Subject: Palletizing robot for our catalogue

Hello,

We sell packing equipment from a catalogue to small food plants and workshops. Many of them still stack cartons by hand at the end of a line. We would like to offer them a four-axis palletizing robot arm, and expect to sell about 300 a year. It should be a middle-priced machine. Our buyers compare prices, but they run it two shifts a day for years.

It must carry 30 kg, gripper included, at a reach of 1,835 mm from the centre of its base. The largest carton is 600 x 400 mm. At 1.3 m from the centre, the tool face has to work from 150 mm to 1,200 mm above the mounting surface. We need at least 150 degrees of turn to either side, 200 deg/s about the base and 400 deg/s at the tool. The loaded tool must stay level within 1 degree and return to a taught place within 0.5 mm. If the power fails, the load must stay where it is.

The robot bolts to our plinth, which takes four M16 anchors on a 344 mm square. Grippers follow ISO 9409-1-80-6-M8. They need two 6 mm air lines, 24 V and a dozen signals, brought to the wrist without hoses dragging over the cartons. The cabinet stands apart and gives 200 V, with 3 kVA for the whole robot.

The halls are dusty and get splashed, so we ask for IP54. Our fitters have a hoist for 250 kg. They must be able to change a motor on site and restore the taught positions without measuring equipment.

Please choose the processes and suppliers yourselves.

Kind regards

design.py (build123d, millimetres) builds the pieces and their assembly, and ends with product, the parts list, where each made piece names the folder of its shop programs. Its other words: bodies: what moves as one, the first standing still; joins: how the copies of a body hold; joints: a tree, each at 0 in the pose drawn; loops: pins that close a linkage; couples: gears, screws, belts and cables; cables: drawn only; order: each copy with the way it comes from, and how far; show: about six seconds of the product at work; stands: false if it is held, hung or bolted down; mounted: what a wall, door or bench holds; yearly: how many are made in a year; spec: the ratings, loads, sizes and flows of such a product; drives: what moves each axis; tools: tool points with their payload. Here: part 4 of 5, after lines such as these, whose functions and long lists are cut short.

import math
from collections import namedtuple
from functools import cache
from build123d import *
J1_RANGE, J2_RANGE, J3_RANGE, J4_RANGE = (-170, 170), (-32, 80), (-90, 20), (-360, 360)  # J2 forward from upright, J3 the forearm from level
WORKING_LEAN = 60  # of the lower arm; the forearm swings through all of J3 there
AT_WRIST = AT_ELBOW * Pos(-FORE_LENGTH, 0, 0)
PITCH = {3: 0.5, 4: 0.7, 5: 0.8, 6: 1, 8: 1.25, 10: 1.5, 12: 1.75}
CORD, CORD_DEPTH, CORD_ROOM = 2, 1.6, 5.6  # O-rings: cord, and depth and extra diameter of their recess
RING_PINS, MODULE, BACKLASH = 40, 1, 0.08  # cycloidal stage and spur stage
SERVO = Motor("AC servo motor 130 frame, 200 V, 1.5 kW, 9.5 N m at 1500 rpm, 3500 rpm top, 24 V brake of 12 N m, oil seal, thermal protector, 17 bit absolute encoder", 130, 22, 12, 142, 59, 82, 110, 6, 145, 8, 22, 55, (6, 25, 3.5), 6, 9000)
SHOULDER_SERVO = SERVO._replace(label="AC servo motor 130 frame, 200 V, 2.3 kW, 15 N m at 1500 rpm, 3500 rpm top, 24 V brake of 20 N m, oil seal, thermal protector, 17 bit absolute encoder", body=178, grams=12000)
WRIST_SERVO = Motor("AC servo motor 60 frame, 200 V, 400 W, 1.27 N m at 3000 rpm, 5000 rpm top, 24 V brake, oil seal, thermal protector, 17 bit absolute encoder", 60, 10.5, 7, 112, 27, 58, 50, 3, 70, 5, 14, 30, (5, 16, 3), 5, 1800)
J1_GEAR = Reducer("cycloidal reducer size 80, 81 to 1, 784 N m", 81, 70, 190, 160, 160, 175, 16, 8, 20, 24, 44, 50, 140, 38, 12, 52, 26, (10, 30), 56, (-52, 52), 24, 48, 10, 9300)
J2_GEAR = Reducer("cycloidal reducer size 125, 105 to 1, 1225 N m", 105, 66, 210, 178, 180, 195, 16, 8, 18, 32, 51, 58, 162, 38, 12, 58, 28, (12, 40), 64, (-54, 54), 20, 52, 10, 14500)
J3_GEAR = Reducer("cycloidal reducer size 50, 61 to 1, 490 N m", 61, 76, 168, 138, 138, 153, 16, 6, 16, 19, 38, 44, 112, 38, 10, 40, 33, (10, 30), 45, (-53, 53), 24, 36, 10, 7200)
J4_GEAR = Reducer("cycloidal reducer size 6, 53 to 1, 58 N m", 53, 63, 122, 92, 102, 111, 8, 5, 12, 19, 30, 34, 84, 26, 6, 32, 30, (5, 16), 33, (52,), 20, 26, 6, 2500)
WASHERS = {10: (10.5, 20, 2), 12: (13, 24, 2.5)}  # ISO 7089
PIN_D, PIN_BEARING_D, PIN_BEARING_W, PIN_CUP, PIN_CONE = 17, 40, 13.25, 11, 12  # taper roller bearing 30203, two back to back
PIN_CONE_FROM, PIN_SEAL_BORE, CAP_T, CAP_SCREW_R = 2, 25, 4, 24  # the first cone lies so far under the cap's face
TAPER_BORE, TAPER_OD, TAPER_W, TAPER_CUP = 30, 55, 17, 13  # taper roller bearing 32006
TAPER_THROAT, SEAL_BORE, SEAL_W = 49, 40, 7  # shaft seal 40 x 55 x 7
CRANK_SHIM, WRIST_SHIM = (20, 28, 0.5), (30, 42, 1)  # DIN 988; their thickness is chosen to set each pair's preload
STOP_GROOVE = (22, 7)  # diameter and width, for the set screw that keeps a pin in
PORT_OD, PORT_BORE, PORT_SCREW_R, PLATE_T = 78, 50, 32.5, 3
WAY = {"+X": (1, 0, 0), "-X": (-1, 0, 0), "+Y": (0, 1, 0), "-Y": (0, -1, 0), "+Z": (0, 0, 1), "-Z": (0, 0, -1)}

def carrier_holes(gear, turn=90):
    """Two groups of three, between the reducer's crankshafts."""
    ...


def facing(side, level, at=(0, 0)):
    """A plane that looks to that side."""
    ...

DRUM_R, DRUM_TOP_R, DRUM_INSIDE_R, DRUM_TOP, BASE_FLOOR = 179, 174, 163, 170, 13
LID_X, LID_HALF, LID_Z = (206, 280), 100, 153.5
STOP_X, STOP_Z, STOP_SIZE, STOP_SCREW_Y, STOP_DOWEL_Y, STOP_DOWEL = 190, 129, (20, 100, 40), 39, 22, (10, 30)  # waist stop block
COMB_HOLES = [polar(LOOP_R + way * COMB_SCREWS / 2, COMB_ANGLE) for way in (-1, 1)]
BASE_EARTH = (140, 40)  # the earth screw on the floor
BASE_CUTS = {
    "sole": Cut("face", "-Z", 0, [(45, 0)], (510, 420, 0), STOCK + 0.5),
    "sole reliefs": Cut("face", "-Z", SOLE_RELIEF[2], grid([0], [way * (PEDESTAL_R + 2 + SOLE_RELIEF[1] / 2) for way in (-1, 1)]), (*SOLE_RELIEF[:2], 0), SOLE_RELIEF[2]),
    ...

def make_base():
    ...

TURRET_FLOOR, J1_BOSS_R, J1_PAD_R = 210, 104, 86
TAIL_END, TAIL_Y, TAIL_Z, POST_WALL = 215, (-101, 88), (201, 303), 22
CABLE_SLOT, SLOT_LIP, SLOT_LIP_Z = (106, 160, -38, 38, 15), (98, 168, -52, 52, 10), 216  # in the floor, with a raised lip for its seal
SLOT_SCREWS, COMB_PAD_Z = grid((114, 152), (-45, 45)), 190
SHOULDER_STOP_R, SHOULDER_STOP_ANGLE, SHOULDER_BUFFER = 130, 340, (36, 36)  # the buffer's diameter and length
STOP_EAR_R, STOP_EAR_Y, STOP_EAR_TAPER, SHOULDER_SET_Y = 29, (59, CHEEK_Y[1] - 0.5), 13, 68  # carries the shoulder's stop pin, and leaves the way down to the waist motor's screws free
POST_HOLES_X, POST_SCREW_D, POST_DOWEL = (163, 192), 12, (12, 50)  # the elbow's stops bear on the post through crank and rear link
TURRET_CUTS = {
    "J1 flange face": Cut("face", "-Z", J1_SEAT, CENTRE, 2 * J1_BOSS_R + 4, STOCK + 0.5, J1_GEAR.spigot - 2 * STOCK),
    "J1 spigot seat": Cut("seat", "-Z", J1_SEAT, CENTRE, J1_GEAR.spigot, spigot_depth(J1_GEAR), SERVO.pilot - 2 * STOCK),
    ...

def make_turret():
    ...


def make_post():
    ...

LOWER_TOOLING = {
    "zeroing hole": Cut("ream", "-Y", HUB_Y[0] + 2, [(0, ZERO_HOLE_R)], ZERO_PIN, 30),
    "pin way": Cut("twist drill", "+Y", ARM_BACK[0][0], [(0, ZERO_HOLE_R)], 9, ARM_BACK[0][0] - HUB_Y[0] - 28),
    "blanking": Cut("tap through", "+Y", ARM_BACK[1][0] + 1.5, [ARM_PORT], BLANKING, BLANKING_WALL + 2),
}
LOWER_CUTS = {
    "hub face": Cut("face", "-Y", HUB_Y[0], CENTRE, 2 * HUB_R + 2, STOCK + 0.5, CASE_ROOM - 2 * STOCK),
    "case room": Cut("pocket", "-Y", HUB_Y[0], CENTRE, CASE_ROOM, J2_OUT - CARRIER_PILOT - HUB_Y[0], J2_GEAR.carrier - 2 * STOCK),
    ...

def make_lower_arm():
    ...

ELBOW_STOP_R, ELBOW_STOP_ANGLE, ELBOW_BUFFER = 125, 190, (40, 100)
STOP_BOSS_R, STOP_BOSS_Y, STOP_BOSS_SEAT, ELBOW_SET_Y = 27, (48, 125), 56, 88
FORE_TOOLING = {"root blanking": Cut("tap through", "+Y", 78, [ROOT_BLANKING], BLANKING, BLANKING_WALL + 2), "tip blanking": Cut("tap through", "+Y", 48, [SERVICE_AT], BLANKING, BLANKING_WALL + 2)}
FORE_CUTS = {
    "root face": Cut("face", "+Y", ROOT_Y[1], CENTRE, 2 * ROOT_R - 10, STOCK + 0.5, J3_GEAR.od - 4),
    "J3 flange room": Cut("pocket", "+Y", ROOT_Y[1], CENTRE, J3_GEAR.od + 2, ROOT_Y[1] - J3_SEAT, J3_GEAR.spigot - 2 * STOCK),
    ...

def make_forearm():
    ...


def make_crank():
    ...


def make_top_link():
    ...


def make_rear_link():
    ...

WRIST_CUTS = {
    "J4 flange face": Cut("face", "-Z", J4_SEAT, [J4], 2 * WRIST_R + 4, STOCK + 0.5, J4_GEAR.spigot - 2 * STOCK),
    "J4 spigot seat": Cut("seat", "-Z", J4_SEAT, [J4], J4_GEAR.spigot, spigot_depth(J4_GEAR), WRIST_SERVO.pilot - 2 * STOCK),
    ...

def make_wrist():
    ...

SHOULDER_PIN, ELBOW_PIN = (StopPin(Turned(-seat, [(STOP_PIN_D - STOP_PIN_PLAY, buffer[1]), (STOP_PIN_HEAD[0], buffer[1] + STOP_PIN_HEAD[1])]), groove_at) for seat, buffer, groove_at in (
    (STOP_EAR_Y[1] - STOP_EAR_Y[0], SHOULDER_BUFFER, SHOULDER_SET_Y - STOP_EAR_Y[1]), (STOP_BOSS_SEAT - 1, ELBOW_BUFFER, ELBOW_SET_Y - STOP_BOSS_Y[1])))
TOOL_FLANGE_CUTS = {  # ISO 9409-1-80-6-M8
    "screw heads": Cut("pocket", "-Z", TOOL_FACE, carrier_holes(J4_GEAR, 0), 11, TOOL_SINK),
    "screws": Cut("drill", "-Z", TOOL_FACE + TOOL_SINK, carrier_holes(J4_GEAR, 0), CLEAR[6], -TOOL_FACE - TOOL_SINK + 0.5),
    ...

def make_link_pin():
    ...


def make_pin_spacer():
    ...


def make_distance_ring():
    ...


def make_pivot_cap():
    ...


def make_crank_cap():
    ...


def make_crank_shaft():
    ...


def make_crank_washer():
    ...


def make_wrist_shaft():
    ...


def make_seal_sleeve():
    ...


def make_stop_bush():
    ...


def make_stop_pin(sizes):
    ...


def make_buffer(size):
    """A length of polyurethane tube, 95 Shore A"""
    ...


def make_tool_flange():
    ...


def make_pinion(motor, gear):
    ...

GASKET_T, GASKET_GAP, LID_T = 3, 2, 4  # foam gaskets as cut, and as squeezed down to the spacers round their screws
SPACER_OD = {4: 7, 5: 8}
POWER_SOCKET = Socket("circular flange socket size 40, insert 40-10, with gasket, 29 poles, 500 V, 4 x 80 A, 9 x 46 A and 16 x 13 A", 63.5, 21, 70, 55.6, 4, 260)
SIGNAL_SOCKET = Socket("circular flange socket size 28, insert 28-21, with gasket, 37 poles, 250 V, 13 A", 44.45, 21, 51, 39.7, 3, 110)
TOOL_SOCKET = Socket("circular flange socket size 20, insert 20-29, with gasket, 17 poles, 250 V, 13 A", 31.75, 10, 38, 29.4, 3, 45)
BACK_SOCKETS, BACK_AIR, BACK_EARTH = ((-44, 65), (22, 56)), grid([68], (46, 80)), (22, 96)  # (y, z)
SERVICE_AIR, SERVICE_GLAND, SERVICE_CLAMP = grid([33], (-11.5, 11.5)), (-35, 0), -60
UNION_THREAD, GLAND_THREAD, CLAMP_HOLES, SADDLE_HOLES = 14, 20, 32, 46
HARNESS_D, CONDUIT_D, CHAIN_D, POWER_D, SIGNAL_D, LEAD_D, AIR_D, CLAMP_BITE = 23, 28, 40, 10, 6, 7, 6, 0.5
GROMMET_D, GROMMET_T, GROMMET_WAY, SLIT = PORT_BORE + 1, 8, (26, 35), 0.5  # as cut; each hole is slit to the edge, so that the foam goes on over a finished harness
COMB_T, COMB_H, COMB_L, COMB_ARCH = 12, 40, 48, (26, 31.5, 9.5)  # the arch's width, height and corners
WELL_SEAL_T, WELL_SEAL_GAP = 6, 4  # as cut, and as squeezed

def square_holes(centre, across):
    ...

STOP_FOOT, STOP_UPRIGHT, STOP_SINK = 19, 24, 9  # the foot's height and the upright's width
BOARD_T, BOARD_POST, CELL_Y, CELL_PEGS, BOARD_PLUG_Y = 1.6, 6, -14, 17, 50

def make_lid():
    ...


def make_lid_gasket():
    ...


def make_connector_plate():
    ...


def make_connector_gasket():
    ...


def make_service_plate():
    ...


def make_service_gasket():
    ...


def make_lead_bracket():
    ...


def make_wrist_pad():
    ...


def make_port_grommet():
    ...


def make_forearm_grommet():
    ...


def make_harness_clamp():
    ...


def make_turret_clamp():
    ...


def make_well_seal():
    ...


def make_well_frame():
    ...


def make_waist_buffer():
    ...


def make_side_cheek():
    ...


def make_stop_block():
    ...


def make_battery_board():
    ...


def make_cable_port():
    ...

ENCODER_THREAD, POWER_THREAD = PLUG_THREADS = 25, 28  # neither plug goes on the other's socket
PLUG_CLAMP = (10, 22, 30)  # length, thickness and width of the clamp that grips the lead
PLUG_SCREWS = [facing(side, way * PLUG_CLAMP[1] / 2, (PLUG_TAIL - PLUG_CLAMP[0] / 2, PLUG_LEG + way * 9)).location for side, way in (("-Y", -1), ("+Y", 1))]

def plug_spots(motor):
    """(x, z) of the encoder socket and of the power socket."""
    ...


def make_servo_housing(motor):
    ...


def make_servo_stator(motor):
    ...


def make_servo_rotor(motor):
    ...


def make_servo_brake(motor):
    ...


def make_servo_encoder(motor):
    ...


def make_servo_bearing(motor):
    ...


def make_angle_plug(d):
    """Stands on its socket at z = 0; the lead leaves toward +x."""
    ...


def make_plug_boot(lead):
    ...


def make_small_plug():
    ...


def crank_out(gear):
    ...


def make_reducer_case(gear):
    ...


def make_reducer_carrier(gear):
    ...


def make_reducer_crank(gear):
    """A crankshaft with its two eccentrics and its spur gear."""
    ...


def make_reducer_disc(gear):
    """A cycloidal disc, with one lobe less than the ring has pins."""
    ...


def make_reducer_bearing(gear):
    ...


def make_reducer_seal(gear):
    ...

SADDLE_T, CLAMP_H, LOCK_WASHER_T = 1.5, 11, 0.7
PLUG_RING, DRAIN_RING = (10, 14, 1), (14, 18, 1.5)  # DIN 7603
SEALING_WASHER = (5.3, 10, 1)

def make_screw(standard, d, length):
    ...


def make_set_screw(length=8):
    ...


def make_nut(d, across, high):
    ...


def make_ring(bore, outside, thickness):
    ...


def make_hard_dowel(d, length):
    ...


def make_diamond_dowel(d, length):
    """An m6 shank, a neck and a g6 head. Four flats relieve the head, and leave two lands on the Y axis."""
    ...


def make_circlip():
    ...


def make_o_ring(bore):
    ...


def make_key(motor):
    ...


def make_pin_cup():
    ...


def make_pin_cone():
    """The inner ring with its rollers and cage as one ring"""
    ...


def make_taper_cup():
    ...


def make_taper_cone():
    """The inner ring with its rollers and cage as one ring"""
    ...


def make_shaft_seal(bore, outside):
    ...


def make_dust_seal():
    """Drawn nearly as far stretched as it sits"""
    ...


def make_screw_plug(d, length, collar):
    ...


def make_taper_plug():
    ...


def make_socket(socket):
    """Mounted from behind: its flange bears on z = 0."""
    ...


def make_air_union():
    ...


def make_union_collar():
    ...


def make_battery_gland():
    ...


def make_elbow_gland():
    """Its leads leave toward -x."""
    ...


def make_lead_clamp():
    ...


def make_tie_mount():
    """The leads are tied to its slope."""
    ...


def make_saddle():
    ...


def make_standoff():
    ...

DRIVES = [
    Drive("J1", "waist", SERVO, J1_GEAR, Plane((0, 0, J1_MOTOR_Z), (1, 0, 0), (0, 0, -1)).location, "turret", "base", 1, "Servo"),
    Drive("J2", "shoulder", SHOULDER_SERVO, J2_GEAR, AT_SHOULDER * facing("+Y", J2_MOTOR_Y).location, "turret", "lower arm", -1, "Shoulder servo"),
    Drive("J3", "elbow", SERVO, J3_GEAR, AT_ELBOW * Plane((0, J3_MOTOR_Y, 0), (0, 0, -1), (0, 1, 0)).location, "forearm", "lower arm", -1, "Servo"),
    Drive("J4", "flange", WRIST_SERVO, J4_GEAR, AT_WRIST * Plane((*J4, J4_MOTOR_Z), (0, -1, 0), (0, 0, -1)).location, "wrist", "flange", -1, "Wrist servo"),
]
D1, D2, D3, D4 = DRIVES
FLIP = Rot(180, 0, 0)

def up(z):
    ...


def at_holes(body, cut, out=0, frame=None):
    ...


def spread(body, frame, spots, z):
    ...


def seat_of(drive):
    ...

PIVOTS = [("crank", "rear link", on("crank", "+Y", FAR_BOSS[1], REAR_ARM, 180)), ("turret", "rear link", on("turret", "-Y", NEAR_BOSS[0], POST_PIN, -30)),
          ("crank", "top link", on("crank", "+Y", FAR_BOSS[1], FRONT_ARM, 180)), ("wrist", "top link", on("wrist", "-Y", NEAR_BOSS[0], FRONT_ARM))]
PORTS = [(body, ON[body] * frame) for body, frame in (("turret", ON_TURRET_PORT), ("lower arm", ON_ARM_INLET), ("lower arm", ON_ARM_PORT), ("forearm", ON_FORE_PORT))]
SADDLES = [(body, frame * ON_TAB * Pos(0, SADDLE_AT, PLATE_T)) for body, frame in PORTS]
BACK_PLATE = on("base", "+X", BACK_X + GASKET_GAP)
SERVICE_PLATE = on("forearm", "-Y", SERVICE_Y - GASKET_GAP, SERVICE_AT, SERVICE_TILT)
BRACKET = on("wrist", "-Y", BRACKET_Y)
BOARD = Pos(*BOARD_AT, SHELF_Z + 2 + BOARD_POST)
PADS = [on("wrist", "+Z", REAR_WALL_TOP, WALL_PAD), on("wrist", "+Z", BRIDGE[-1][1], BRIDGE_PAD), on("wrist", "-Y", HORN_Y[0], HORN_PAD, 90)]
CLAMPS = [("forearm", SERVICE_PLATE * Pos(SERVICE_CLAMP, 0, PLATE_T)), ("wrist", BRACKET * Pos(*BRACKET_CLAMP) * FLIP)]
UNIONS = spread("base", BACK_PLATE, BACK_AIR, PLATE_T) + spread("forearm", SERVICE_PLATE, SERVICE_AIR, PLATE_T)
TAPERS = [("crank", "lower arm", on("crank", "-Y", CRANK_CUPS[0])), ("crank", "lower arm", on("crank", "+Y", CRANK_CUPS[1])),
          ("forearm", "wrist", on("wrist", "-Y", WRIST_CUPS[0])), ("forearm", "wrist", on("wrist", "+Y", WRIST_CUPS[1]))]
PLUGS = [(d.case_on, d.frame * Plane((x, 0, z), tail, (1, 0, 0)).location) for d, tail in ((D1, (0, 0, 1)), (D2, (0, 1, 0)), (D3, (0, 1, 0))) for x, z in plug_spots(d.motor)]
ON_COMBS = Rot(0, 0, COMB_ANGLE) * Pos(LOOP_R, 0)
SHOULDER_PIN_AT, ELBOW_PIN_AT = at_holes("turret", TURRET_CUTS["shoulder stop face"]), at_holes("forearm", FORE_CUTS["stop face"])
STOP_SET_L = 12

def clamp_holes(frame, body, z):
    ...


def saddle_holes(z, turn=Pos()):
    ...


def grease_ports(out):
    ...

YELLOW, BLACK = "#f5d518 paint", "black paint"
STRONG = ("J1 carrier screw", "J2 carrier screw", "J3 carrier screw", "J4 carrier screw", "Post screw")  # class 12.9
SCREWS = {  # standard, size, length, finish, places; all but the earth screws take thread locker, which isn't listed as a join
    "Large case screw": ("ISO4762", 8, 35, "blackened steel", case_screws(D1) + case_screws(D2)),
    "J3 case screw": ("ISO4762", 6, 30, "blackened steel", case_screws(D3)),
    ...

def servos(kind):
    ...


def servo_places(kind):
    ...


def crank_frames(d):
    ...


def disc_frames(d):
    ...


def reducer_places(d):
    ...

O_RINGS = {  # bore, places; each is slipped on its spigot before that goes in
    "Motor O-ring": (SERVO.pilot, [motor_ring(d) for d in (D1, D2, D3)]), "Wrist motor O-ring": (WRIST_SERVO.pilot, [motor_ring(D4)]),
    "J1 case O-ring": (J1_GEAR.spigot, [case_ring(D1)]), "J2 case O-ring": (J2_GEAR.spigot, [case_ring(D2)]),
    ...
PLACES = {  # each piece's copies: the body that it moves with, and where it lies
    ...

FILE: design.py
    "Stop dowel": at_holes("base", BASE_CUTS["stop dowels"], -STOP_DOWEL[1] / 2), "Waist buffer": [("base", Pos(STOP_X, 0, STOP_Z + STOP_FOOT))], "Stop bush": at_holes("turret", TURRET_CUTS["waist stop face"]),
    "Shoulder stop pin": SHOULDER_PIN_AT, "Shoulder buffer": SHOULDER_PIN_AT, "Elbow stop pin": ELBOW_PIN_AT, "Elbow buffer": ELBOW_PIN_AT,
    "Stop set screw": at_holes("turret", TURRET_CUTS["shoulder stop set screw"], STOP_GROOVE[0] / 2 + STOP_SET_L - STOP_EAR_R)
    + at_holes("forearm", FORE_CUTS["stop set screw"], STOP_GROOVE[0] / 2 + STOP_SET_L - STOP_BOSS_R),
    "Harness clamp": [("base", ON_COMBS * facing("-Y", COMB_T / 2, (0, BASE_FLOOR)).location)], "Turret clamp": [("turret", ON_COMBS * facing("+Y", -COMB_T / 2, (0, COMB_PAD_Z)).location)],
    "Sealing washer": spread("turret", Pos(), COMB_HOLES, TURRET_FLOOR),
    "Well seal": [("turret", up(SLOT_LIP_Z))], "Well seal spacer": at_holes("turret", TURRET_CUTS["slot screws"]), "Well frame": [("turret", up(SLOT_LIP_Z + WELL_SEAL_GAP))],
    "Post dowel": at_holes("turret", TURRET_CUTS["post dowels"], -POST_WALL),
    "Grease plug": grease_ports(PLUG_RING[2]), "Plug ring": grease_ports(0), "J3 outlet plug": at_holes("lower arm", LOWER_CUTS["J3 outlet plug"], -1),
    "Drain plug": at_holes("base", BASE_CUTS["drain plug"], DRAIN_RING[2]), "Drain ring": at_holes("base", BASE_CUTS["drain plug"]),
    "Flange grease screw": at_holes("flange", TOOL_FLANGE_CUTS["grease screw"], -0.3),
    "Blanking screw": at_holes("lower arm", LOWER_TOOLING["blanking"], -1.5) + [spot for cut in FORE_TOOLING.values() for spot in at_holes("forearm", cut, -1.5)],
    "Lid": [("base", up(LID_Z + GASKET_GAP))], "Lid gasket": [("base", up(LID_Z))],
    "Small gasket spacer": at_holes("base", BASE_CUTS["lid screws"]) + at_holes("forearm", FORE_CUTS["service screws"]), "Large gasket spacer": at_holes("base", BASE_CUTS["back screws"]),
    "Battery board": [("base", BOARD)], "Board post": at_holes("base", BASE_CUTS["board posts"]),
    "Connector plate": [("base", BACK_PLATE)], "Connector gasket": [("base", BACK_PLATE * up(-GASKET_GAP))],
    "Power socket": spread("base", BACK_PLATE, BACK_SOCKETS[:1], 0), "Signal socket": spread("base", BACK_PLATE, BACK_SOCKETS[1:], 0),
    "Lock washer": [("base", BACK_PLATE * Pos(*BACK_EARTH) * FLIP), ("base", Pos(*BASE_EARTH, BASE_FLOOR))],
    "Earth nut": [("base", BACK_PLATE * Pos(*BACK_EARTH, -LOCK_WASHER_T) * FLIP)], "Battery gland": at_holes("base", BASE_CUTS["gland"]),
    "Service plate": [("forearm", SERVICE_PLATE)], "Service gasket": [("forearm", SERVICE_PLATE * up(-GASKET_GAP))], "Tool socket": [("forearm", SERVICE_PLATE)],
    "Air union": UNIONS, "Air union collar": UNIONS, "Air union nut": [(body, frame * up(-PLATE_T) * FLIP) for body, frame in UNIONS],
    "Elbow gland": spread("forearm", SERVICE_PLATE, [SERVICE_GLAND], PLATE_T), "Gland nut": [("forearm", SERVICE_PLATE * Pos(*SERVICE_GLAND) * FLIP)],
    "Cable port": PORTS, "Saddle": SADDLES, "Lead bracket": [("wrist", BRACKET)], "Lead clamp": CLAMPS,
    "Clamp nut": clamp_holes(CLAMPS[0][1] * FLIP, "forearm", PLATE_T) + clamp_holes(CLAMPS[1][1], "wrist", CLAMP_H) + saddle_holes(-PLATE_T, FLIP),
    "Port grommet": [(body, frame * up(-GROMMET_T)) for body, frame in PORTS[:3]], "Forearm grommet": [(body, frame * up(-GROMMET_T)) for body, frame in PORTS[3:]],
    "Wrist pad": [("wrist", frame) for frame in PADS], "Tie mount": at_holes("wrist", WRIST_CUTS["tie mount screw"]),
    **{name: spots for kind in ("Servo", "Shoulder servo", "Wrist servo") for name, spots in servo_places(kind).items()},
    **{name: spots for d in DRIVES for name, spots in reducer_places(d).items()},
    **{name: row[-1] for name, row in {**SCREWS, **O_RINGS}.items()},
}


def at(name):
    return [place for _, place in PLACES[name]]


def screws(name):
    return [place * make_screw(*SCREWS[name][:3]) for place in at(name)]


def o_rings(name):
    return [place * make_o_ring(O_RINGS[name][0]) for place in at(name)]


if __name__ == "__main__":
    assembly = Compound(children=[
        at("Base")[0] * make_base(),  # Base-1
        at("Turret")[0] * make_turret(),  # Turret-1
        at("Post")[0] * make_post(),  # Post-1
        at("Lower arm")[0] * make_lower_arm(),  # Lower arm-1
        at("Forearm")[0] * make_forearm(),  # Forearm-1
        at("Bell crank")[0] * make_crank(),  # Bell crank-1
        at("Rear link")[0] * make_rear_link(),  # Rear link-1
        at("Top link")[0] * make_top_link(),  # Top link-1
        at("Wrist housing")[0] * make_wrist(),  # Wrist housing-1
        at("Side cheek")[0] * make_side_cheek(),  # Side cheek-1
        at("Tool flange")[0] * make_tool_flange(),  # Tool flange-1
        at("Crank shaft")[0] * make_crank_shaft(),  # Crank shaft-1
        at("Crank washer")[0] * make_crank_washer(),  # Crank washer-1
        at("Crank cap")[0] * make_crank_cap(),  # Crank cap-1
        at("Wrist shaft")[0] * make_wrist_shaft(),  # Wrist shaft-1
        at("Stop block")[0] * make_stop_block(),  # Stop block-1
        at("Lid")[0] * make_lid(),  # Lid-1
        at("Lid gasket")[0] * make_lid_gasket(),  # Lid gasket-1
        at("Battery board")[0] * make_battery_board(),  # Battery board-1
        at("Connector plate")[0] * make_connector_plate(),  # Connector plate-1
        at("Connector gasket")[0] * make_connector_gasket(),  # Connector gasket-1
        at("Service plate")[0] * make_service_plate(),  # Service plate-1
        at("Service gasket")[0] * make_service_gasket(),  # Service gasket-1
        at("Lead bracket")[0] * make_lead_bracket(),  # Lead bracket-1
        at("Dust seal")[0] * make_dust_seal(),  # Dust seal-1
        at("Elbow gland")[0] * make_elbow_gland(),  # Elbow gland-1
        at("Tie mount")[0] * make_tie_mount(),  # Tie mount-1
        at("Battery gland")[0] * make_battery_gland(),  # Battery gland-1
        at("Harness clamp")[0] * make_harness_clamp(),  # Harness clamp-1
        at("Turret clamp")[0] * make_turret_clamp(),  # Turret clamp-1
        at("Well seal")[0] * make_well_seal(),  # Well seal-1
        at("Well frame")[0] * make_well_frame(),  # Well frame-1
        at("Stop bush")[0] * make_stop_bush(),  # Stop bush-1
        at("Waist buffer")[0] * make_waist_buffer(),  # Waist buffer-1
        at("Shoulder stop pin")[0] * make_stop_pin(SHOULDER_PIN),  # Shoulder stop pin-1
        at("Shoulder buffer")[0] * make_buffer(SHOULDER_BUFFER),  # Shoulder buffer-1
        at("Elbow stop pin")[0] * make_stop_pin(ELBOW_PIN),  # Elbow stop pin-1
        at("Elbow buffer")[0] * make_buffer(ELBOW_BUFFER),  # Elbow buffer-1
        at("Forearm grommet")[0] * make_forearm_grommet(),  # Forearm grommet-1
        *[place * make_link_pin() for place in at("Link pin")],  # Link pin
        *[place * make_pin_spacer() for place in at("Pin spacer")],  # Pin spacer
        *[place * make_distance_ring() for place in at("Distance ring")],  # Distance ring
        *[place * make_pivot_cap() for place in at("Pivot cap")],  # Pivot cap
        *[place * make_seal_sleeve() for place in at("Seal sleeve")],  # Seal sleeve
        *[place * make_cable_port() for place in at("Cable port")],  # Cable port
        *[place * make_wrist_pad() for place in at("Wrist pad")],  # Wrist pad
        *[place * make_taper_cup() for place in at("Taper cup")],  # Taper cup
        *[place * make_taper_cone() for place in at("Taper cone")],  # Taper cone
        *[place * make_shaft_seal(SEAL_BORE, TAPER_OD) for place in at("Shaft seal")],  # Shaft seal
        *[place * make_shaft_seal(PIN_SEAL_BORE, PIN_BEARING_D) for place in at("Pin seal")],  # Pin seal
        *[place * make_angle_plug(POWER_THREAD) for place in at("Angle plug")],  # Angle plug
        *[place * make_angle_plug(ENCODER_THREAD) for place in at("Encoder plug")],  # Encoder plug
        *[place * make_plug_boot(POWER_D) for place in at("Plug boot")],  # Plug boot
        *[place * make_plug_boot(SIGNAL_D) for place in at("Encoder plug boot")],  # Encoder plug boot
        *[place * make_port_grommet() for place in at("Port grommet")],  # Port grommet
        *[place * make_air_union() for place in at("Air union")],  # Air union
        *[place * make_saddle() for place in at("Saddle")],  # Saddle
        *[place * make_lead_clamp() for place in at("Lead clamp")],  # Lead clamp
        *[place * make_pinion(SERVO, J1_GEAR) for place in at("Pinion 24")],  # Pinion 24
        at("Pinion 20")[0] * make_pinion(SHOULDER_SERVO, J2_GEAR),  # Pinion 20-1
        at("Wrist pinion")[0] * make_pinion(WRIST_SERVO, J4_GEAR),  # Wrist pinion-1
        *[place * make_servo_housing(SERVO) for place in at("Servo housing")],  # Servo housing
        *[place * make_servo_stator(SERVO) for place in at("Servo stator")],  # Servo stator
        *[place * make_servo_rotor(SERVO) for place in at("Servo rotor")],  # Servo rotor
        *[place * make_servo_brake(SERVO) for place in at("Servo brake")],  # Servo brake
        *[place * make_servo_encoder(SERVO) for place in at("Servo encoder")],  # Servo encoder
        *[place * make_servo_bearing(SERVO) for place in at("Servo bearing")],  # Servo bearing
        at("Shoulder servo housing")[0] * make_servo_housing(SHOULDER_SERVO),  # Shoulder servo housing-1
        at("Shoulder servo stator")[0] * make_servo_stator(SHOULDER_SERVO),  # Shoulder servo stator-1
        at("Shoulder servo rotor")[0] * make_servo_rotor(SHOULDER_SERVO),  # Shoulder servo rotor-1
        at("Shoulder servo brake")[0] * make_servo_brake(SHOULDER_SERVO),  # Shoulder servo brake-1
        at("Shoulder servo encoder")[0] * make_servo_encoder(SHOULDER_SERVO),  # Shoulder servo encoder-1
        *[place * make_servo_bearing(SHOULDER_SERVO) for place in at("Shoulder servo bearing")],  # Shoulder servo bearing
        at("Wrist servo housing")[0] * make_servo_housing(WRIST_SERVO),  # Wrist servo housing-1
        at("Wrist servo stator")[0] * make_servo_stator(WRIST_SERVO),  # Wrist servo stator-1
        at("Wrist servo rotor")[0] * make_servo_rotor(WRIST_SERVO),  # Wrist servo rotor-1
        at("Wrist servo brake")[0] * make_servo_brake(WRIST_SERVO),  # Wrist servo brake-1
        at("Wrist servo encoder")[0] * make_servo_encoder(WRIST_SERVO),  # Wrist servo encoder-1
        *[place * make_servo_bearing(WRIST_SERVO) for place in at("Wrist servo bearing")],  # Wrist servo bearing
        *[place * make_small_plug() for place in at("Wrist servo plug")],  # Wrist servo plug
        at("J1 reducer case")[0] * make_reducer_case(J1_GEAR),  # J1 reducer case-1
        at("J1 reducer seal")[0] * make_reducer_seal(J1_GEAR),  # J1 reducer seal-1
        at("J1 reducer carrier")[0] * make_reducer_carrier(J1_GEAR),  # J1 reducer carrier-1
        *[place * make_reducer_bearing(J1_GEAR) for place in at("J1 reducer bearing")],  # J1 reducer bearing
        *[place * make_reducer_disc(J1_GEAR) for place in at("J1 reducer disc")],  # J1 reducer disc
        *[place * make_reducer_crank(J1_GEAR) for place in at("J1 reducer crank")],  # J1 reducer crank
        at("J2 reducer case")[0] * make_reducer_case(J2_GEAR),  # J2 reducer case-1
        at("J2 reducer seal")[0] * make_reducer_seal(J2_GEAR),  # J2 reducer seal-1
        at("J2 reducer carrier")[0] * make_reducer_carrier(J2_GEAR),  # J2 reducer carrier-1
        *[place * make_reducer_bearing(J2_GEAR) for place in at("J2 reducer bearing")],  # J2 reducer bearing
        *[place * make_reducer_disc(J2_GEAR) for place in at("J2 reducer disc")],  # J2 reducer disc
        *[place * make_reducer_crank(J2_GEAR) for place in at("J2 reducer crank")],  # J2 reducer crank
        at("J3 reducer case")[0] * make_reducer_case(J3_GEAR),  # J3 reducer case-1
        at("J3 reducer seal")[0] * make_reducer_seal(J3_GEAR),  # J3 reducer seal-1
        at("J3 reducer carrier")[0] * make_reducer_carrier(J3_GEAR),  # J3 reducer carrier-1
        *[place * make_reducer_bearing(J3_GEAR) for place in at("J3 reducer bearing")],  # J3 reducer bearing
        *[place * make_reducer_disc(J3_GEAR) for place in at("J3 reducer disc")],  # J3 reducer disc
        *[place * make_reducer_crank(J3_GEAR) for place in at("J3 reducer crank")],  # J3 reducer crank
        at("J4 reducer case")[0] * make_reducer_case(J4_GEAR),  # J4 reducer case-1
        at("J4 reducer seal")[0] * make_reducer_seal(J4_GEAR),  # J4 reducer seal-1
        at("J4 reducer carrier")[0] * make_reducer_carrier(J4_GEAR),  # J4 reducer carrier-1
        *[place * make_reducer_bearing(J4_GEAR) for place in at("J4 reducer bearing")],  # J4 reducer bearing
        *[place * make_reducer_disc(J4_GEAR) for place in at("J4 reducer disc")],  # J4 reducer disc
        *[place * make_reducer_crank(J4_GEAR) for place in at("J4 reducer crank")],  # J4 reducer crank
        *[place * make_key(SERVO) for place in at("Motor key")],  # Motor key
        *[place * make_ring(*WASHERS[10]) for place in at("Pin washer")],  # Pin washer
        *[place * make_ring(*WASHERS[12]) for place in at("J2 carrier washer")],  # J2 carrier washer
        *[place * make_ring(*WASHERS[10]) for place in at("J3 carrier washer")],  # J3 carrier washer
        *[place * make_ring(6.4, 11, LOCK_WASHER_T) for place in at("Lock washer")],  # Lock washer
        *[place * make_ring(*PLUG_RING) for place in at("Plug ring")],  # Plug ring
        *[place * make_ring(4.3, SPACER_OD[4], GASKET_GAP) for place in at("Small gasket spacer")],  # Small gasket spacer
        *[place * make_ring(5.3, SPACER_OD[5], GASKET_GAP) for place in at("Large gasket spacer")],  # Large gasket spacer
        *[place * make_pin_cone() for place in at("Pin bearing inner ring")],  # Pin bearing inner ring
        *[place * make_pin_cup() for place in at("Pin bearing outer ring")],  # Pin bearing outer ring
        *[place * make_circlip() for place in at("Pin circlip")],  # Pin circlip
        *[place * make_ring(*SEALING_WASHER) for place in at("Sealing washer")],  # Sealing washer
        *[place * make_ring(4.3, SPACER_OD[4], WELL_SEAL_GAP) for place in at("Well seal spacer")],  # Well seal spacer
        *[place * make_diamond_dowel(*J1_GEAR.dowel) for place in at("Carrier dowel")],  # Carrier dowel
        *[place * make_diamond_dowel(*J2_GEAR.dowel) for place in at("J2 carrier dowel")],  # J2 carrier dowel
        *[place * make_hard_dowel(*STOP_DOWEL) for place in at("Stop dowel")],  # Stop dowel
        *[place * make_set_screw(STOP_SET_L) for place in at("Stop set screw")],  # Stop set screw
        *[place * make_hard_dowel(*POST_DOWEL) for place in at("Post dowel")],  # Post dowel
        *[place * make_screw_plug(10, 8, 14) for place in at("Grease plug")],  # Grease plug
        *[place * make_set_screw() for place in at("Blanking screw")],  # Blanking screw
        *[place * make_standoff() for place in at("Board post")],  # Board post
        *[place * make_union_collar() for place in at("Air union collar")],  # Air union collar
        *[place * make_nut(UNION_THREAD, 17, 4) for place in at("Air union nut")],  # Air union nut
        *[place * make_nut(4, 7, 3.2) for place in at("Clamp nut")],  # Clamp nut
        at("Crank shim")[0] * make_ring(*CRANK_SHIM),  # Crank shim-1
        at("J4 carrier dowel")[0] * make_diamond_dowel(*J4_GEAR.dowel),  # J4 carrier dowel-1
        at("J3 outlet plug")[0] * make_taper_plug(),  # J3 outlet plug-1
        at("Wrist shim")[0] * make_ring(*WRIST_SHIM),  # Wrist shim-1
        at("Drain ring")[0] * make_ring(*DRAIN_RING),  # Drain ring-1
        at("Wrist motor key")[0] * make_key(WRIST_SERVO),  # Wrist motor key-1
        at("Drain plug")[0] * make_screw_plug(14, 12, 19),  # Drain plug-1
        at("Flange grease screw")[0] * make_set_screw(),  # Flange grease screw-1
        at("Power socket")[0] * make_socket(POWER_SOCKET),  # Power socket-1
        at("Signal socket")[0] * make_socket(SIGNAL_SOCKET),  # Signal socket-1
        at("Tool socket")[0] * make_socket(TOOL_SOCKET),  # Tool socket-1
        at("Earth nut")[0] * make_nut(6, 10, 5.2),  # Earth nut-1
        at("Gland nut")[0] * make_nut(GLAND_THREAD, 24, 5),  # Gland nut-1
        *o_rings("Motor O-ring"),  # Motor O-ring
        *o_rings("Wrist motor O-ring"),  # Wrist motor O-ring
        *o_rings("J1 case O-ring"),  # J1 case O-ring
        *o_rings("J2 case O-ring"),  # J2 case O-ring
        *o_rings("J3 case O-ring"),  # J3 case O-ring
        *o_rings("J4 case O-ring"),  # J4 case O-ring
        *o_rings("J1 carrier O-ring"),  # J1 carrier O-ring
        *o_rings("J2 carrier O-ring"),  # J2 carrier O-ring
        *o_rings("J3 carrier O-ring"),  # J3 carrier O-ring
        *o_rings("J4 carrier O-ring"),  # J4 carrier O-ring
        *screws("Large case screw"),  # Large case screw
        *screws("J3 case screw"),  # J3 case screw
        *screws("J4 case screw"),  # J4 case screw
        *screws("J1 carrier screw"),  # J1 carrier screw
        *screws("J2 carrier screw"),  # J2 carrier screw
        *screws("J3 carrier screw"),  # J3 carrier screw
        *screws("J4 carrier screw"),  # J4 carrier screw
        *screws("Motor screw"),  # Motor screw
        *screws("Wrist motor screw"),  # Wrist motor screw
        *screws("Pinion screw"),  # Pinion screw
        *screws("Wrist pinion screw"),  # Wrist pinion screw
        *screws("Post screw"),  # Post screw
        *screws("Stop screw"),  # Stop screw
        *screws("Stop bush screw"),  # Stop bush screw
        *screws("Harness clamp screw"),  # Harness clamp screw
        *screws("Turret clamp screw"),  # Turret clamp screw
        *screws("Well frame screw"),  # Well frame screw
        *screws("Plug clamp screw"),  # Plug clamp screw
        *screws("Power socket screw"),  # Power socket screw
        *screws("Crank shaft screw"),  # Crank shaft screw
        *screws("Crank end screw"),  # Crank end screw
        *screws("Cap screw"),  # Cap screw
        *screws("Pin screw"),  # Pin screw
        *screws("Wrist shaft screw"),  # Wrist shaft screw
        *screws("Cheek shaft screw"),  # Cheek shaft screw
        *screws("Cheek screw"),  # Cheek screw
        *screws("Lid screw"),  # Lid screw
        *screws("Connector plate screw"),  # Connector plate screw
        *screws("Service plate screw"),  # Service plate screw
        *screws("Socket screw"),  # Socket screw
        *screws("Earth screw"),  # Earth screw
        *screws("Port screw"),  # Port screw
        *screws("Saddle screw"),  # Saddle screw
        *screws("Bracket screw"),  # Bracket screw
        *screws("Lead clamp screw"),  # Lead clamp screw
        *screws("Pad screw"),  # Pad screw
        *screws("Tie mount screw"),  # Tie mount screw
        *screws("Board screw"),  # Board screw
    ])


# ---------------------------------------------------------------- the product
def named(name, *numbers):
    return [f"{name}-{k}" for k in numbers or range(1, len(PLACES[name]) + 1)]


def where(frame, x=0, y=0, z=0):
    return [round(v, 3) for v in (frame * Pos(x, y, z)).position]


def way(frame, x=0, y=0, z=1):
    return [round(v, 4) for v in (frame * Pos(x, y, z)).position - frame.position]


def thread(male, d, pitch, start, end):
    return {"male": male, "d": d, "pitch": pitch, "from": list(start), "to": list(end)}


def made(name, material, finish):
    return {name: {"folder": name.lower().replace(" ", "_"), "material": material, "finish": finish}}


def bought(label, material, finish, grams, *threads):
    return {"bought": label, "material": material, "finish": finish, "grams": grams, **({"threads": list(threads)} if threads else {})}


def servo_pieces(kind):
    motor = servos(kind)[0].motor
    part = lambda material, finish, share, *threads: bought(motor.label, material, finish, round(share * motor.grams), *threads)
    sockets = [thread(True, d, 1.25, (x + 2, 0, z), (x + 14, 0, z)) for d, (x, z) in zip(PLUG_THREADS, plug_spots(motor))] if motor.square > 100 else []
    return {f"{kind} housing": part("aluminium", "#262626 paint", 0.35, *sockets), f"{kind} stator": part("electrical steel and copper", "copper", 0.33),
            f"{kind} rotor": part("steel and magnets", "bright steel", 0.185, thread(False, motor.end_screw, PITCH[motor.end_screw], (0, 0, motor.shaft_l), (0, 0, motor.shaft_l - 20))),
            f"{kind} brake": part("steel", "grey steel", 0.085), f"{kind} encoder": part("aluminium and FR4", "green plastic", 0.03), f"{kind} bearing": part("bearing steel 100Cr6", "ground steel", 0.01)}


def reducer_pieces(d):
    gear = d.gear
    part = lambda finish, share, *threads: bought(gear.label, "alloy steel", finish, round(share * gear.grams), *threads)
    tapped = [thread(False, gear.out_screw, PITCH[gear.out_screw], (*spot, gear.out), (*spot, gear.out - 2 * gear.out_screw)) for spot in carrier_holes(gear)]
    return {f"{d.name} reducer case": part(YELLOW if d.name in ("J3", "J4") else "grey steel", 0.355), f"{d.name} reducer carrier": part("bright steel", 0.37, *tapped),
            f"{d.name} reducer disc": part("blackened steel", 0.086), f"{d.name} reducer bearing": part("ground steel", 0.029), f"{d.name} reducer crank": part("bright steel", 0.02),
            f"{d.name} reducer seal": bought(gear.label, "rubber NBR", "black rubber", round(0.004 * gear.grams))}


def socket_piece(socket):
    return bought(socket.label, "aluminium", "nickel", socket.grams, *[thread(False, socket.screw, PITCH[socket.screw], (*spot, 0), (*spot, -4)) for spot in square_holes((0, 0), socket.holes)])


def plug_piece(label, d, grams):
    clamp = [thread(False, 3, PITCH[3], where(place), where(place, z=-PLUG_CLAMP[1])) for place in PLUG_SCREWS]
    return bought(label, "aluminium", "#262626 paint", grams, thread(False, d, 1.25, (0, 0, 2), (0, 0, 14)), *clamp)


def hard_dowel(size, grams):
    return bought("hardened dowel pin {} m6 x {}, steel, ISO 8734".format(*size), "hardened steel, 60 HRC", "ground steel", grams)


def diamond_dowel(size, grams):
    return bought("hardened diamond locating pin {} x {}, steel, shank m6, head g6".format(*size), "hardened steel, 60 HRC", "ground steel", grams)


PLUG_LABEL = "angled circular power plug with boot, keyed, 500 V, 4 x 46 A and 4 x 13 A"

ENCODER_LABEL = "angled circular encoder plug with boot, keyed, shielded, 10 poles, 50 V, 5 A"
UNION_LABEL, TAPER_LABEL, PIN_BEARING_LABEL = "bulkhead push-in union M14 x 1, 6 mm tube, 10 bar", "taper roller bearing 32006, 30 x 55 x 17", "taper roller bearing 30203, 17 x 40 x 13.25"
FOAM = "foam"  # closed-cell nitrile
# The three A356 castings are ordered in the T6 temper; their routes leave the foundry's heat treatment out
PIECES = {
    **made("Base", "cast iron", YELLOW), **made("Turret", "ductile iron", YELLOW), **made("Post", "ductile iron", YELLOW), **made("Bell crank", "ductile iron", YELLOW),
    **made("Rear link", "ductile iron", YELLOW), **made("Top link", "ductile iron", YELLOW),
    **made("Lower arm", "aluminium A356", YELLOW), **made("Forearm", "aluminium A356", YELLOW), **made("Wrist housing", "aluminium A356", YELLOW),
    **made("Side cheek", "aluminium 6061-T6", YELLOW), **made("Pivot cap", "aluminium 6061-T6", YELLOW), **made("Crank cap", "aluminium 6061-T6", YELLOW),
    **made("Tool flange", "steel C45", "blackened steel"), **made("Stop block", "steel C45", YELLOW), **made("Crank washer", "steel C45", "blackened steel"),
    **made("Stop bush", "alloy steel 42CrMo4", "blackened steel"), **made("Harness clamp", "acetal (POM)", "black plastic"), **made("Wrist pad", "rubber NBR", "black rubber"),
    **made("Shoulder stop pin", "alloy steel 42CrMo4", "blackened steel"), **made("Elbow stop pin", "alloy steel 42CrMo4", "blackened steel"), **made("Turret clamp", "acetal (POM)", "black plastic"),
    **made("Waist buffer", "rubber NBR", "black rubber"), **made("Shoulder buffer", "TPU", "black rubber"), **made("Elbow buffer", "TPU", "black rubber"),
    **made("Distance ring", "steel C45", "bright steel"), **made("Well frame", "steel DC01", BLACK), **made("Well seal", FOAM, "black rubber"),
    **made("Crank shaft", "alloy steel 42CrMo4", YELLOW), **made("Wrist shaft", "alloy steel 42CrMo4", YELLOW), **made("Link pin", "alloy steel 42CrMo4", "bright steel"),
    **made("Pin spacer", "stainless steel 303", "stainless steel"), **made("Seal sleeve", "stainless steel 303", "stainless steel"),
    **made("Pinion 24", "case-hardening steel 16MnCr5", "bright steel"), **made("Pinion 20", "case-hardening steel 16MnCr5", "bright steel"), **made("Wrist pinion", "case-hardening steel 16MnCr5", "bright steel"),
    **made("Lid", "steel DC01", BLACK), **made("Connector plate", "steel DC01", BLACK), **made("Service plate", "steel DC01", BLACK), **made("Lead bracket", "steel DC01", BLACK), **made("Cable port", "steel DC01", BLACK),
    **made("Lid gasket", FOAM, "black rubber"), **made("Connector gasket", FOAM, "black rubber"), **made("Service gasket", FOAM, "black rubber"),
    **made("Port grommet", FOAM, "black rubber"), **made("Forearm grommet", FOAM, "black rubber"),
    **made("Battery board", "FR4", "green plastic"),
    **servo_pieces("Servo"), **servo_pieces("Shoulder servo"), **servo_pieces("Wrist servo"),
    "Wrist servo plug": bought(WRIST_SERVO.label, "PBT", "black plastic", 12),
    **{name: piece for d in DRIVES for name, piece in reducer_pieces(d).items()},
    "Angle plug": plug_piece(PLUG_LABEL, POWER_THREAD, 95), "Plug boot": bought(PLUG_LABEL, "rubber", "grey plastic", 6),
    "Encoder plug": plug_piece(ENCODER_LABEL, ENCODER_THREAD, 85), "Encoder plug boot": bought(ENCODER_LABEL, "rubber", "grey plastic", 7),
    "Pin bearing inner ring": bought(PIN_BEARING_LABEL, "bearing steel 100Cr6", "ground steel", 50), "Pin bearing outer ring": bought(PIN_BEARING_LABEL, "bearing steel 100Cr6", "ground steel", 25),
    "Pin circlip": {**bought("bore circlip DIN 472 40 x 1.75, groove 42.5 x 1.85", "spring steel", "blackened steel", 5), "flexible": True},
    "Pin seal": bought("rotary shaft seal 25 x 40 x 7, type A, nbr", "rubber NBR", "black rubber", 10),
    "Carrier dowel": diamond_dowel(J1_GEAR.dowel, 15.2), "J2 carrier dowel": diamond_dowel(J2_GEAR.dowel, 29), "J4 carrier dowel": diamond_dowel(J4_GEAR.dowel, 2), "Stop dowel": hard_dowel(STOP_DOWEL, 18.5),
    "Stop set screw": {"bought": f"ISO4026 M6x{STOP_SET_L}", "finish": "blackened steel"}, "Sealing washer": {"bought": "NYLON M5"},
    "Well seal spacer": bought("round spacer M4 x 4, bore 4.3, outside 7, steel", "mild steel S235", "zinc steel", 0.8),
    "J3 outlet plug": bought("taper screw plug DIN906 M10x1, steel, hexagon socket 5", "mild steel S235", YELLOW, 3.9, thread(True, 10, 1, (0, 0, 0), (0, 0, -8))),
    "Taper cup": bought(TAPER_LABEL, "bearing steel 100Cr6", "ground steel", 56), "Taper cone": bought(TAPER_LABEL, "bearing steel 100Cr6", "ground steel", 114),
    "Shaft seal": bought("rotary shaft seal 40 x 55 x 7, type A, nbr", "rubber NBR", "black rubber", 16), "Dust seal": bought("V-ring lip seal V-350L, for a 335 seat, nbr", "rubber NBR", "black rubber", 50),
    "Motor key": bought("parallel key DIN6885 A 6 x 6 x 25, steel C45", "steel C45", "bright steel", 6.7), "Wrist motor key": bought("parallel key DIN6885 A 5 x 5 x 16, steel C45", "steel C45", "bright steel", 2.9),
    "Pin washer": {"bought": "ISO7089 M10", "finish": YELLOW}, "Post dowel": hard_dowel(POST_DOWEL, 44), "Clamp nut": {"bought": "ISO4032 M4"}, "Earth nut": {"bought": "ISO4032 M6"},
    "J2 carrier washer": bought("hardened washer 13 x 24 x 2.5 for M12, 300 HV", "hardened steel", YELLOW, 6.3),
    "J3 carrier washer": bought("hardened washer 10.5 x 20 x 2 for M10, 300 HV", "hardened steel", "zinc steel", 3.6),
    "Crank shim": bought("shim ring 20 x 28 x 0.5, steel, DIN 988", "steel strip, cold rolled", "bright steel", 1.2), "Wrist shim": bought("shim ring 30 x 42 x 1, steel, DIN 988", "steel strip, cold rolled", "bright steel", 5.3),
    "Plug ring": bought("flat sealing ring DIN 7603 10 x 14 x 1, copper, for M10", "copper", YELLOW, 0.7), "Drain ring": bought("flat sealing ring DIN 7603 14 x 18 x 1.5, copper, for M14", "copper", YELLOW, 1.3),
    "Small gasket spacer": bought("round spacer M4 x 2, bore 4.3, outside 7, steel", "mild steel S235", "zinc steel", 0.4),
    "Large gasket spacer": bought("round spacer M5 x 2, bore 5.3, outside 8, steel", "mild steel S235", "zinc steel", 0.45),
    "Flange grease screw": {"bought": "ISO4026 M6x8", "finish": "blackened steel"},
    "Blanking screw": {"bought": "ISO4026 M6x8", "finish": YELLOW},
    "Grease plug": bought("screw plug DIN908 M10x1, steel, hexagon socket 5", "mild steel S235", YELLOW, 7.3, thread(True, 10, 1, (0, 0, 0), (0, 0, -8))),
    "Drain plug": bought("screw plug DIN908 M14x1.5, steel, hexagon socket 6", "mild steel S235", YELLOW, 19, thread(True, 14, 1.5, (0, 0, 0), (0, 0, -12))),
    "Power socket": socket_piece(POWER_SOCKET), "Signal socket": socket_piece(SIGNAL_SOCKET), "Tool socket": socket_piece(TOOL_SOCKET),
    "Air union": bought(UNION_LABEL, "brass", "nickel", 28, thread(True, UNION_THREAD, 1, (0, 0, -1), (0, 0, -PLATE_T - 17))), "Air union collar": bought(UNION_LABEL, "acetal", "black plastic", 0.4),
    "Air union nut": bought("panel nut M14 x 1", "brass", "nickel", 3, thread(False, UNION_THREAD, 1, (0, 0, 0), (0, 0, 4))),
    "Elbow gland": bought("elbow feed-through M20 x 1.5 for two leads, nylon, IP67", "PA6", "black plastic", 18, thread(True, GLAND_THREAD, 1.5, (0, 0, -1), (0, 0, -PLATE_T - 9))),
    "Battery gland": bought("cable gland M12 x 1.5, nylon, IP68", "PA6", "grey plastic", 3, thread(True, 12, 1.5, (0, 0, 0), (0, 0, -8))),
    "Lock washer": bought("toothed lock washer DIN6798 A 6.4", "spring steel", "zinc steel", 0.35),
    "Gland nut": bought("gland locknut M20 x 1.5, nylon", "PA6", "black plastic", 1.5, thread(False, GLAND_THREAD, 1.5, (0, 0, 0), (0, 0, 5))),
    "Saddle": bought("conduit saddle 28, stainless", "stainless steel 304", "stainless steel", 16), "Lead clamp": bought("twin lead clamp 2 x 7, nylon", "PA6", "black plastic", 4),
    "Tie mount": bought("screw-on cable tie mount for M4, nylon", "PA6", "black plastic", 5),
    "Board post": bought("male-female hexagon standoff M3 x 6 + 6, 5.5 across flats, brass", "brass", "brass", 1.3, thread(True, 3, 0.5, (0, 0, 0), (0, 0, -6)), thread(False, 3, 0.5, (0, 0, BOARD_POST), (0, 0, 1))),
    **{name: {"bought": f"ORING {bore}x{CORD}"} for name, (bore, _) in O_RINGS.items()},
    **{name: {"bought": f"{standard} M{d}x{length}" + " 12.9" * (name in STRONG), "finish": finish} for name, (standard, d, length, finish, _) in SCREWS.items()},
}
BODIES = {"base": []}
for piece, spots in PLACES.items():
    for copy, (body, _) in zip(named(piece), spots):
        BODIES.setdefault(body, []).append(copy)

PINIONS = {"J1": "Pinion 24-1", "J2": "Pinion 20-1", "J3": "Pinion 24-2", "J4": "Wrist pinion-1"}


def servo_copy(d, part):
    return f"{d.servo} {part}-{servos(d.servo).index(d) + 1}"


def hinge(name, parent, child, frame, axis, **more):
    return {"name": name, "type": "hinge", "on": parent, "moves": child, "at": where(frame), "axis": axis, **more}


ACROSS, UPRIGHT = [0, 1, 0], [0, 0, 1]
JOINTS = [
    hinge("waist", "base", "turret", seat_of(D1), UPRIGHT, range=J1_RANGE),
    # The controller couples shoulder and elbow: it keeps the forearm between 90 down and 20 up from level, and the arms apart.
    # The elbow's hinge counts from the lower arm, so its range moves with the shoulder; each is given at one place of the other
    hinge("shoulder", "turret", "lower arm", seat_of(D2), [0, -1, 0], range=J2_RANGE, after={"elbow": J2_RANGE[0] + J3_RANGE[1]}),
    hinge("elbow", "lower arm", "forearm", seat_of(D3), ACROSS, range=[end + WORKING_LEAN for end in J3_RANGE], after={"shoulder": WORKING_LEAN}),
    hinge("crank pivot", "lower arm", "crank", TAPERS[0][2], ACROSS),
    hinge("rear link pivot", "crank", "rear link", PIVOTS[0][2], ACROSS),
    hinge("top link pivot", "crank", "top link", PIVOTS[2][2], ACROSS),
    hinge("wrist pivot", "forearm", "wrist", AT_WRIST, ACROSS),
    hinge("flange", "wrist", "flange", seat_of(D4), UPRIGHT, range=J4_RANGE),
    *[hinge(f"{d.name} rotor", d.case_on, f"{d.name} rotor", d.frame, way(d.frame)) for d in DRIVES],
    *[hinge(f"{d.name} crank {k + 1}", d.carrier_on, f"{d.name} crank {k + 1}", frame, way(frame)) for d in DRIVES for k, frame in enumerate(crank_frames(d))],
    *[hinge(f"{d.name} disc {k + 1}", f"{d.name} crank 1", f"{d.name} disc {k + 1}", frame * Pos((1, -1)[k] * crank_out(d.gear), 0), way(frame)) for d in DRIVES for k, frame in enumerate(disc_frames(d))],
]
COUPLES = [
    # Each disc rolls on the pins of its case and turns the carrier through both crankshafts; one partner is named for each
    *[{"follows": f"{d.name} disc {k}", "drive": d.joint, "ratio": RING_PINS * d.sense, "between": [f"{d.name} reducer disc-{k}", f"{d.name} reducer {'case' if d in (D1, D3) else 'carrier'}-1"], "unit": True}
      for d in DRIVES for k in (1, 2)],
    *[{"follows": f"{d.name} crank {k}", "drive": f"{d.name} disc {k}", "ratio": -1, "between": [f"{d.name} reducer crank-{k}", f"{d.name} reducer disc-{k}"], "unit": True} for d in DRIVES for k in (1, 2)],
    *[{"follows": f"{d.name} rotor", "drive": d.joint, "ratio": d.gear.ratio * d.sense, "between": [PINIONS[d.name], f"{d.name} reducer crank-1"], "planet": True} for d in DRIVES],
]
GROMMETS = named("Port grommet") + named("Forearm grommet")
PIVOT_BOSSES = ("Bell crank-1", "Post-1", "Bell crank-1", "Wrist housing-1")
DOWELS = {"J1": named("Carrier dowel", 1, 2), "J2": named("J2 carrier dowel"), "J3": named("Carrier dowel", 3, 4), "J4": named("J4 carrier dowel")}
JOINS = [
    *[[copy, boss, "press"] for k, boss in enumerate(PIVOT_BOSSES) for copy in named("Pin bearing outer ring", 2 * k + 1, 2 * k + 2) + named("Pin seal", k + 1)],
    *[[dowel, f"{d.name} reducer carrier-1", "press"] for d in DRIVES for dowel in DOWELS[d.name]],
    *[[dowel, "Base-1", "press"] for dowel in named("Stop dowel")], ["Waist buffer-1", "Stop block-1", "press"],
    *[[f"Taper cup-{k}", holder, "press"] for k, holder in zip((1, 2, 3, 4), ("Bell crank-1", "Bell crank-1", "Forearm-1", "Forearm-1"))],
    *[[f"Shaft seal-{k}", holder, "press"] for k, holder in zip((1, 2, 3), ("Bell crank-1", "Forearm-1", "Forearm-1"))],
    *[[dowel, "Turret-1", "press"] for dowel in named("Post dowel")],
    *[[key, servo_copy(d, "rotor"), "press"] for key, d in zip(named("Motor key") + named("Wrist motor key"), DRIVES)],
    *[[grommet, holder, "press"] for grommet, holder in zip(GROMMETS, ("Turret-1", "Lower arm-1", "Lower arm-1", "Forearm-1"))],
]


# ---------------------------------------------------------------- order of assembly
def put(copies, side=None, travel=40):
    return {"put": copies, **({"from": list(WAY.get(side, side)) if isinstance(side, str) else side, "travel": travel} if side else {})}


def part_of(name, size, k):
    """The k-th lot of so many copies."""
    return named(name)[size * k:size * (k + 1)]


def group(name, steps, side, travel):
    return [{"group": name, "steps": steps}, put(["@" + name], side, travel)]


def reducer_copies(d):
    return [copy for name in reducer_places(d) for copy in named(name)]


def fit_reducer(d, side, back):
    """The reducer takes both its O-rings at the bench, and its dowels from a jig that holds their flats."""
    bench = [put(reducer_copies(d)), put(named(f"{d.name} case O-ring"), back, 40), put(named(f"{d.name} carrier O-ring"), side, 10), put(DOWELS[d.name], side, 25)]
    return group(f"{d.name} reducer", bench, side, 60)


def fit_motor(d, k, side, shaft_side, aside=None):
    """The O-ring and the pinion go on at the bench. aside: the way that the motor comes in over its place."""
    small, n = d is D4, servos(d.servo).index(d)
    unit = [servo_copy(d, part) for part in ("housing", "stator", "rotor", "brake", "encoder")] + part_of(f"{d.servo} bearing", 2, n) + (named("Wrist servo plug") if small else [])
    key, end_screw, o_ring, held = ("Wrist motor key", "Wrist pinion screw", "Wrist motor O-ring", "Wrist motor screw") if small else ("Motor key", "Pinion screw", "Motor O-ring", "Motor screw")
    bench = [put(unit), put(part_of(o_ring, 1, k), shaft_side, 60), put(part_of(key, 1, k), way(d.frame, 1, 0, 0), 20), put([PINIONS[d.name]], shaft_side, 60), put(part_of(end_screw, 1, k), shaft_side, 90)]
    for p, names in () if small else enumerate((("Encoder plug", "Encoder plug boot"), ("Angle plug", "Plug boot")), 2 * k):
        bench += [put([f"{name}-{k + 1}" for name in names], way(d.frame, 1, 0, 0), 15), *[put([screw], way(PLUGS[p][1] * place), 20) for screw, place in zip(part_of("Plug clamp screw", 2, p), PLUG_SCREWS)]]
    built, fitted = group(f"{d.name} motor", bench, side, 140)
    return [built, {"put": fitted["put"], "path": [[140 * v for v in WAY[side]], aside]} if aside else fitted, put(part_of(held, 4, k), side, 40)]


def pin_bearing(n):
    return [f"Pin bearing inner ring-{n}", f"Pin bearing outer ring-{n}"]


def fill_boss(k, link_side):
    return [put([f"Pin circlip-{k}"], link_side, 30), put(pin_bearing(2 * k), link_side, 30), put([f"Pin seal-{k}"], link_side, 15), put([f"Pin spacer-{k}"], link_side, 15)]


def fit_pin(k, side, link_side):
    """The pivot is packed with grease before its cap goes on."""
    bench = [put([f"Link pin-{k}"]), put(pin_bearing(2 * k - 1), link_side, 55), put([f"Distance ring-{k}"], link_side, 40)]
    return [*group(f"pin {k}", bench, side, 60), put([f"Pivot cap-{k}"], side, 20), put(part_of("Cap screw", 3, k - 1), side, 20)]


def clamp_eye(k, side):
    return [put([f"Pin washer-{k}"], side, 20), put([f"Pin screw-{k}"], side, 30)]


def fit_port(k, side):
    out = way(SADDLES[k][1])
    return [put([GROMMETS[k]], side, 20), put(part_of("Cable port", 1, k), side, 20), put(part_of("Port screw", 4, k), side, 15), put(part_of("Saddle", 1, k), out, 10),
            put(part_of("Saddle screw", 2, k), out, 15), put(part_of("Clamp nut", 2, k + 2), [-v for v in out], 8)]


def fit_stop(axis, k, screw_side):
    pin = group(f"{axis} stop", [put([f"{axis} stop pin-1"]), put([f"{axis} buffer-1"], "-Y", 160)], "+Y", 60)
    return [*pin, put([f"Stop set screw-{k}"], screw_side, 20)]


def fit_plug(k, side):
    return [put([f"Plug ring-{k}"], side, 10), put([f"Grease plug-{k}"], side, 20)]


def fit_unions(k, front, back):
    return [*[put([f"Air union-{n}", f"Air union collar-{n}"], front, 30) for n in (2 * k + 1, 2 * k + 2)], put(part_of("Air union nut", 2, k), back, 25)]


def taper(k):
    return [f"Taper cup-{k}", f"Taper cone-{k}"]


# The harness is made up and tested with its crimped contacts on. These pass every port, and snap into sockets and plugs once it is drawn in,
# before the clamps, saddles and plates are closed; a new one follows the old one in the same way. Cables have no step of their own
ORDER = [
    put(["Base-1"]), put(["Dust seal-1"], "+Z", 20), put(["Drain ring-1"], "-X", 10), put(["Drain plug-1"], "-X", 20),
    put(named("Stop dowel"), "+Z", 20), put(["Stop block-1"], "+Z", 50), put(named("Stop screw"), "+Z", 50), put(["Waist buffer-1"], "+Z", 30),
    put(["Lock washer-2"], "+Z", 170), put(["Earth screw-2"], "+Z", 170), put(["Harness clamp-1"], "+Z", 170), put(named("Harness clamp screw"), "+Z", 170),
    *group("turret", [put(["Turret-1"]), *fit_reducer(D1, "-Z", "+Z"), put(part_of("Large case screw", 16, 0), "-Z", 40), put(["Stop bush-1"], "-Z", 25), put(["Stop bush screw-1"], "-Z", 50),
                      put(["Turret clamp-1"], "-Z", 20), put(named("Sealing washer"), "+Z", 15), put(named("Turret clamp screw"), "+Z", 45), *fit_plug(1, "+Z"),
                      put(["Well seal-1"], "+Z", 20), put(named("Well seal spacer"), "+Z", 15), put(["Well frame-1"], "+Z", 20), put(named("Well frame screw"), "+Z", 25)], "+Z", 90),
    put(named("J1 carrier screw"), "-Z", 50),
    *fit_motor(D1, 0, "+Z", "-Z", [60, 0, 0]),
    *fit_reducer(D2, "+Y", "-Y"), put(part_of("Large case screw", 16, 1), "+Y", 40), *fit_stop("Shoulder", 1, "+X"),
    put(["Lower arm-1"], "+Y", 60), put(named("J2 carrier washer"), "+Y", 75), put(named("J2 carrier screw"), "+Y", 60), put(["J3 outlet plug-1"], "+Z", 15),
    *fit_motor(D2, 1, "-Y", "+Y"), *fit_plug(2, "-Y"), *fit_plug(3, "+Y"),
    *group("forearm", [put(["Forearm-1"]), *fit_reducer(D3, "+Y", "-Y"), put(named("J3 case screw"), "+Y", 40), *fit_plug(4, "-Z"),
                       put(taper(3), "-Y", 40), put(taper(4), "+Y", 40), put(["Shaft seal-2"], "-Y", 20), put(["Shaft seal-3"], "+Y", 20), put(["Seal sleeve-1"], "-Y", 20), put(["Seal sleeve-2"], "+Y", 20)], "-Y", 60),
    put(named("J3 carrier washer"), "+Y", 80), put(named("J3 carrier screw"), "+Y", 80),
    *fit_motor(D3, 2, "-Y", "+Y"),
    put(named("Blanking screw"), "+Y", 12), *fit_stop("Elbow", 2, "-Z"), put(["Crank shaft-1"], "+Y", 30), put(named("Crank shaft screw"), "+Y", 25),
    *group("crank", [put(["Bell crank-1"]), put(["Taper cup-2"], "+Y", 30), put(taper(1), "-Y", 40), put(["Shaft seal-1"], "-Y", 20)], "+Y", 70),
    put(["Taper cone-2"], "+Y", 30), put(["Crank shim-1"], "+Y", 20), put(["Crank washer-1"], "+Y", 20), put(["Crank end screw-1"], "+Y", 30), put(["Crank cap-1"], "+Y", 20), put(named("Cap screw")[12:], "+Y", 20),
    *group("wrist", [put(["Wrist housing-1"]), *fit_reducer(D4, "-Z", "+Z"), put(named("J4 case screw"), "-Z", 30),
                     *[step for k, side in enumerate(("+Z", "+Z", "-Y")) for step in (put(part_of("Wrist pad", 1, k), side, 15), put(part_of("Pad screw", 2, k), side, 15))],
                     put(["Tie mount-1"], "+Z", 25), put(["Tie mount screw-1"], "+Z", 30), *fit_motor(D4, 0, "+Z", "-Z"), put(["Tool flange-1"], "-Z", 20), put(named("J4 carrier screw"), "-Z", 30),
                     put(["Flange grease screw-1"], "-Y", 15), *fit_plug(5, "-Y")], "-X", 120),
    put(["Wrist shaft-1"], "+Y", 130), put(named("Wrist shaft screw"), "+Y", 20), put(["Wrist shim-1"], "-Y", 10), put(["Side cheek-1"], "-Y", 20), put(named("Cheek screw") + named("Cheek shaft screw"), "-Y", 25),
    *fill_boss(1, "-Y"), *fit_pin(1, "+Y", "-Y"), *fill_boss(3, "-Y"), *fit_pin(3, "+Y", "-Y"),
    put(named("Post dowel"), "+Y", 30), put(["Post-1"], "+Y", 35), put(named("Post screw"), "+Y", 55), *fill_boss(2, "+Y"), *fill_boss(4, "+Y"),
    {**put(["Rear link-1"], "-Y", 15), "turn": {"at": where(PIVOTS[0][2]), "axis": [0, -1, 0], "angle": 15}}, *fit_pin(2, "-Y", "+Y"), *clamp_eye(1, "-Y"), *clamp_eye(2, "+Y"),
    {**put(["Top link-1"], "-Y", 15), "turn": {"at": where(PIVOTS[2][2]), "axis": ACROSS, "angle": 15}}, *fit_pin(4, "-Y", "+Y"), *clamp_eye(3, "-Y"), *clamp_eye(4, "+Y"),
    *[step for k, side in enumerate(("+Y", "+Y", "-Y", "-Y")) for step in fit_port(k, side)],
    put(["Service gasket-1"], "-Y", 10), put(part_of("Small gasket spacer", 4, 1), "-Y", 10),
    *group("service plate", [put(["Service plate-1"]), put(["Tool socket-1"], "+Y", 20), put(part_of("Socket screw", 4, 1), "-Y", 15), *fit_unions(1, "-Y", "+Y"),
                             put(["Elbow gland-1"], "-Y", 20), put(["Gland nut-1"], "+Y", 20), put(["Lead clamp-1"], "-Y", 15), put(part_of("Lead clamp screw", 2, 0), "-Y", 25), put(part_of("Clamp nut", 2, 0), "+Y", 10)], "-Y", 30),
    put(named("Service plate screw"), "-Y", 15),
    *group("lead bracket", [put(["Lead bracket-1"]), put(["Lead clamp-2"], "+Y", 15), put(part_of("Lead clamp screw", 2, 1), "-Y", 25), put(part_of("Clamp nut", 2, 1), "+Y", 10)], "-Y", 20),
    put(named("Bracket screw"), "-Y", 15),
    put(["Connector gasket-1"], "+X", 10), put(named("Large gasket spacer"), "+X", 10),
    *group("connector plate", [put(["Connector plate-1"]), put(["Power socket-1", "Signal socket-1"], "-X", 40), put(named("Power socket screw") + part_of("Socket screw", 4, 0), "+X", 15), *fit_unions(0, "+X", "-X"),
                               put(["Earth screw-1"], "+X", 20), put(["Lock washer-1"], "-X", 15), put(["Earth nut-1"], "-X", 15)], "+X", 30),
    put(named("Connector plate screw"), "+X", 15),
    put(["Battery gland-1"], "+Z", 20), put(named("Board post"), "+Z", 15), put(["Battery board-1"], "+Z", 35), put(named("Board screw"), "+Z", 15),
    put(["Lid gasket-1"], "+Z", 10), put(part_of("Small gasket spacer", 4, 0), "+Z", 10), put(["Lid-1"], "+Z", 15), put(named("Lid screw"), "+Z", 15),
]


# ---------------------------------------------------------------- harness
BEND = 3.1  # diameters: the radius of every fixed bend
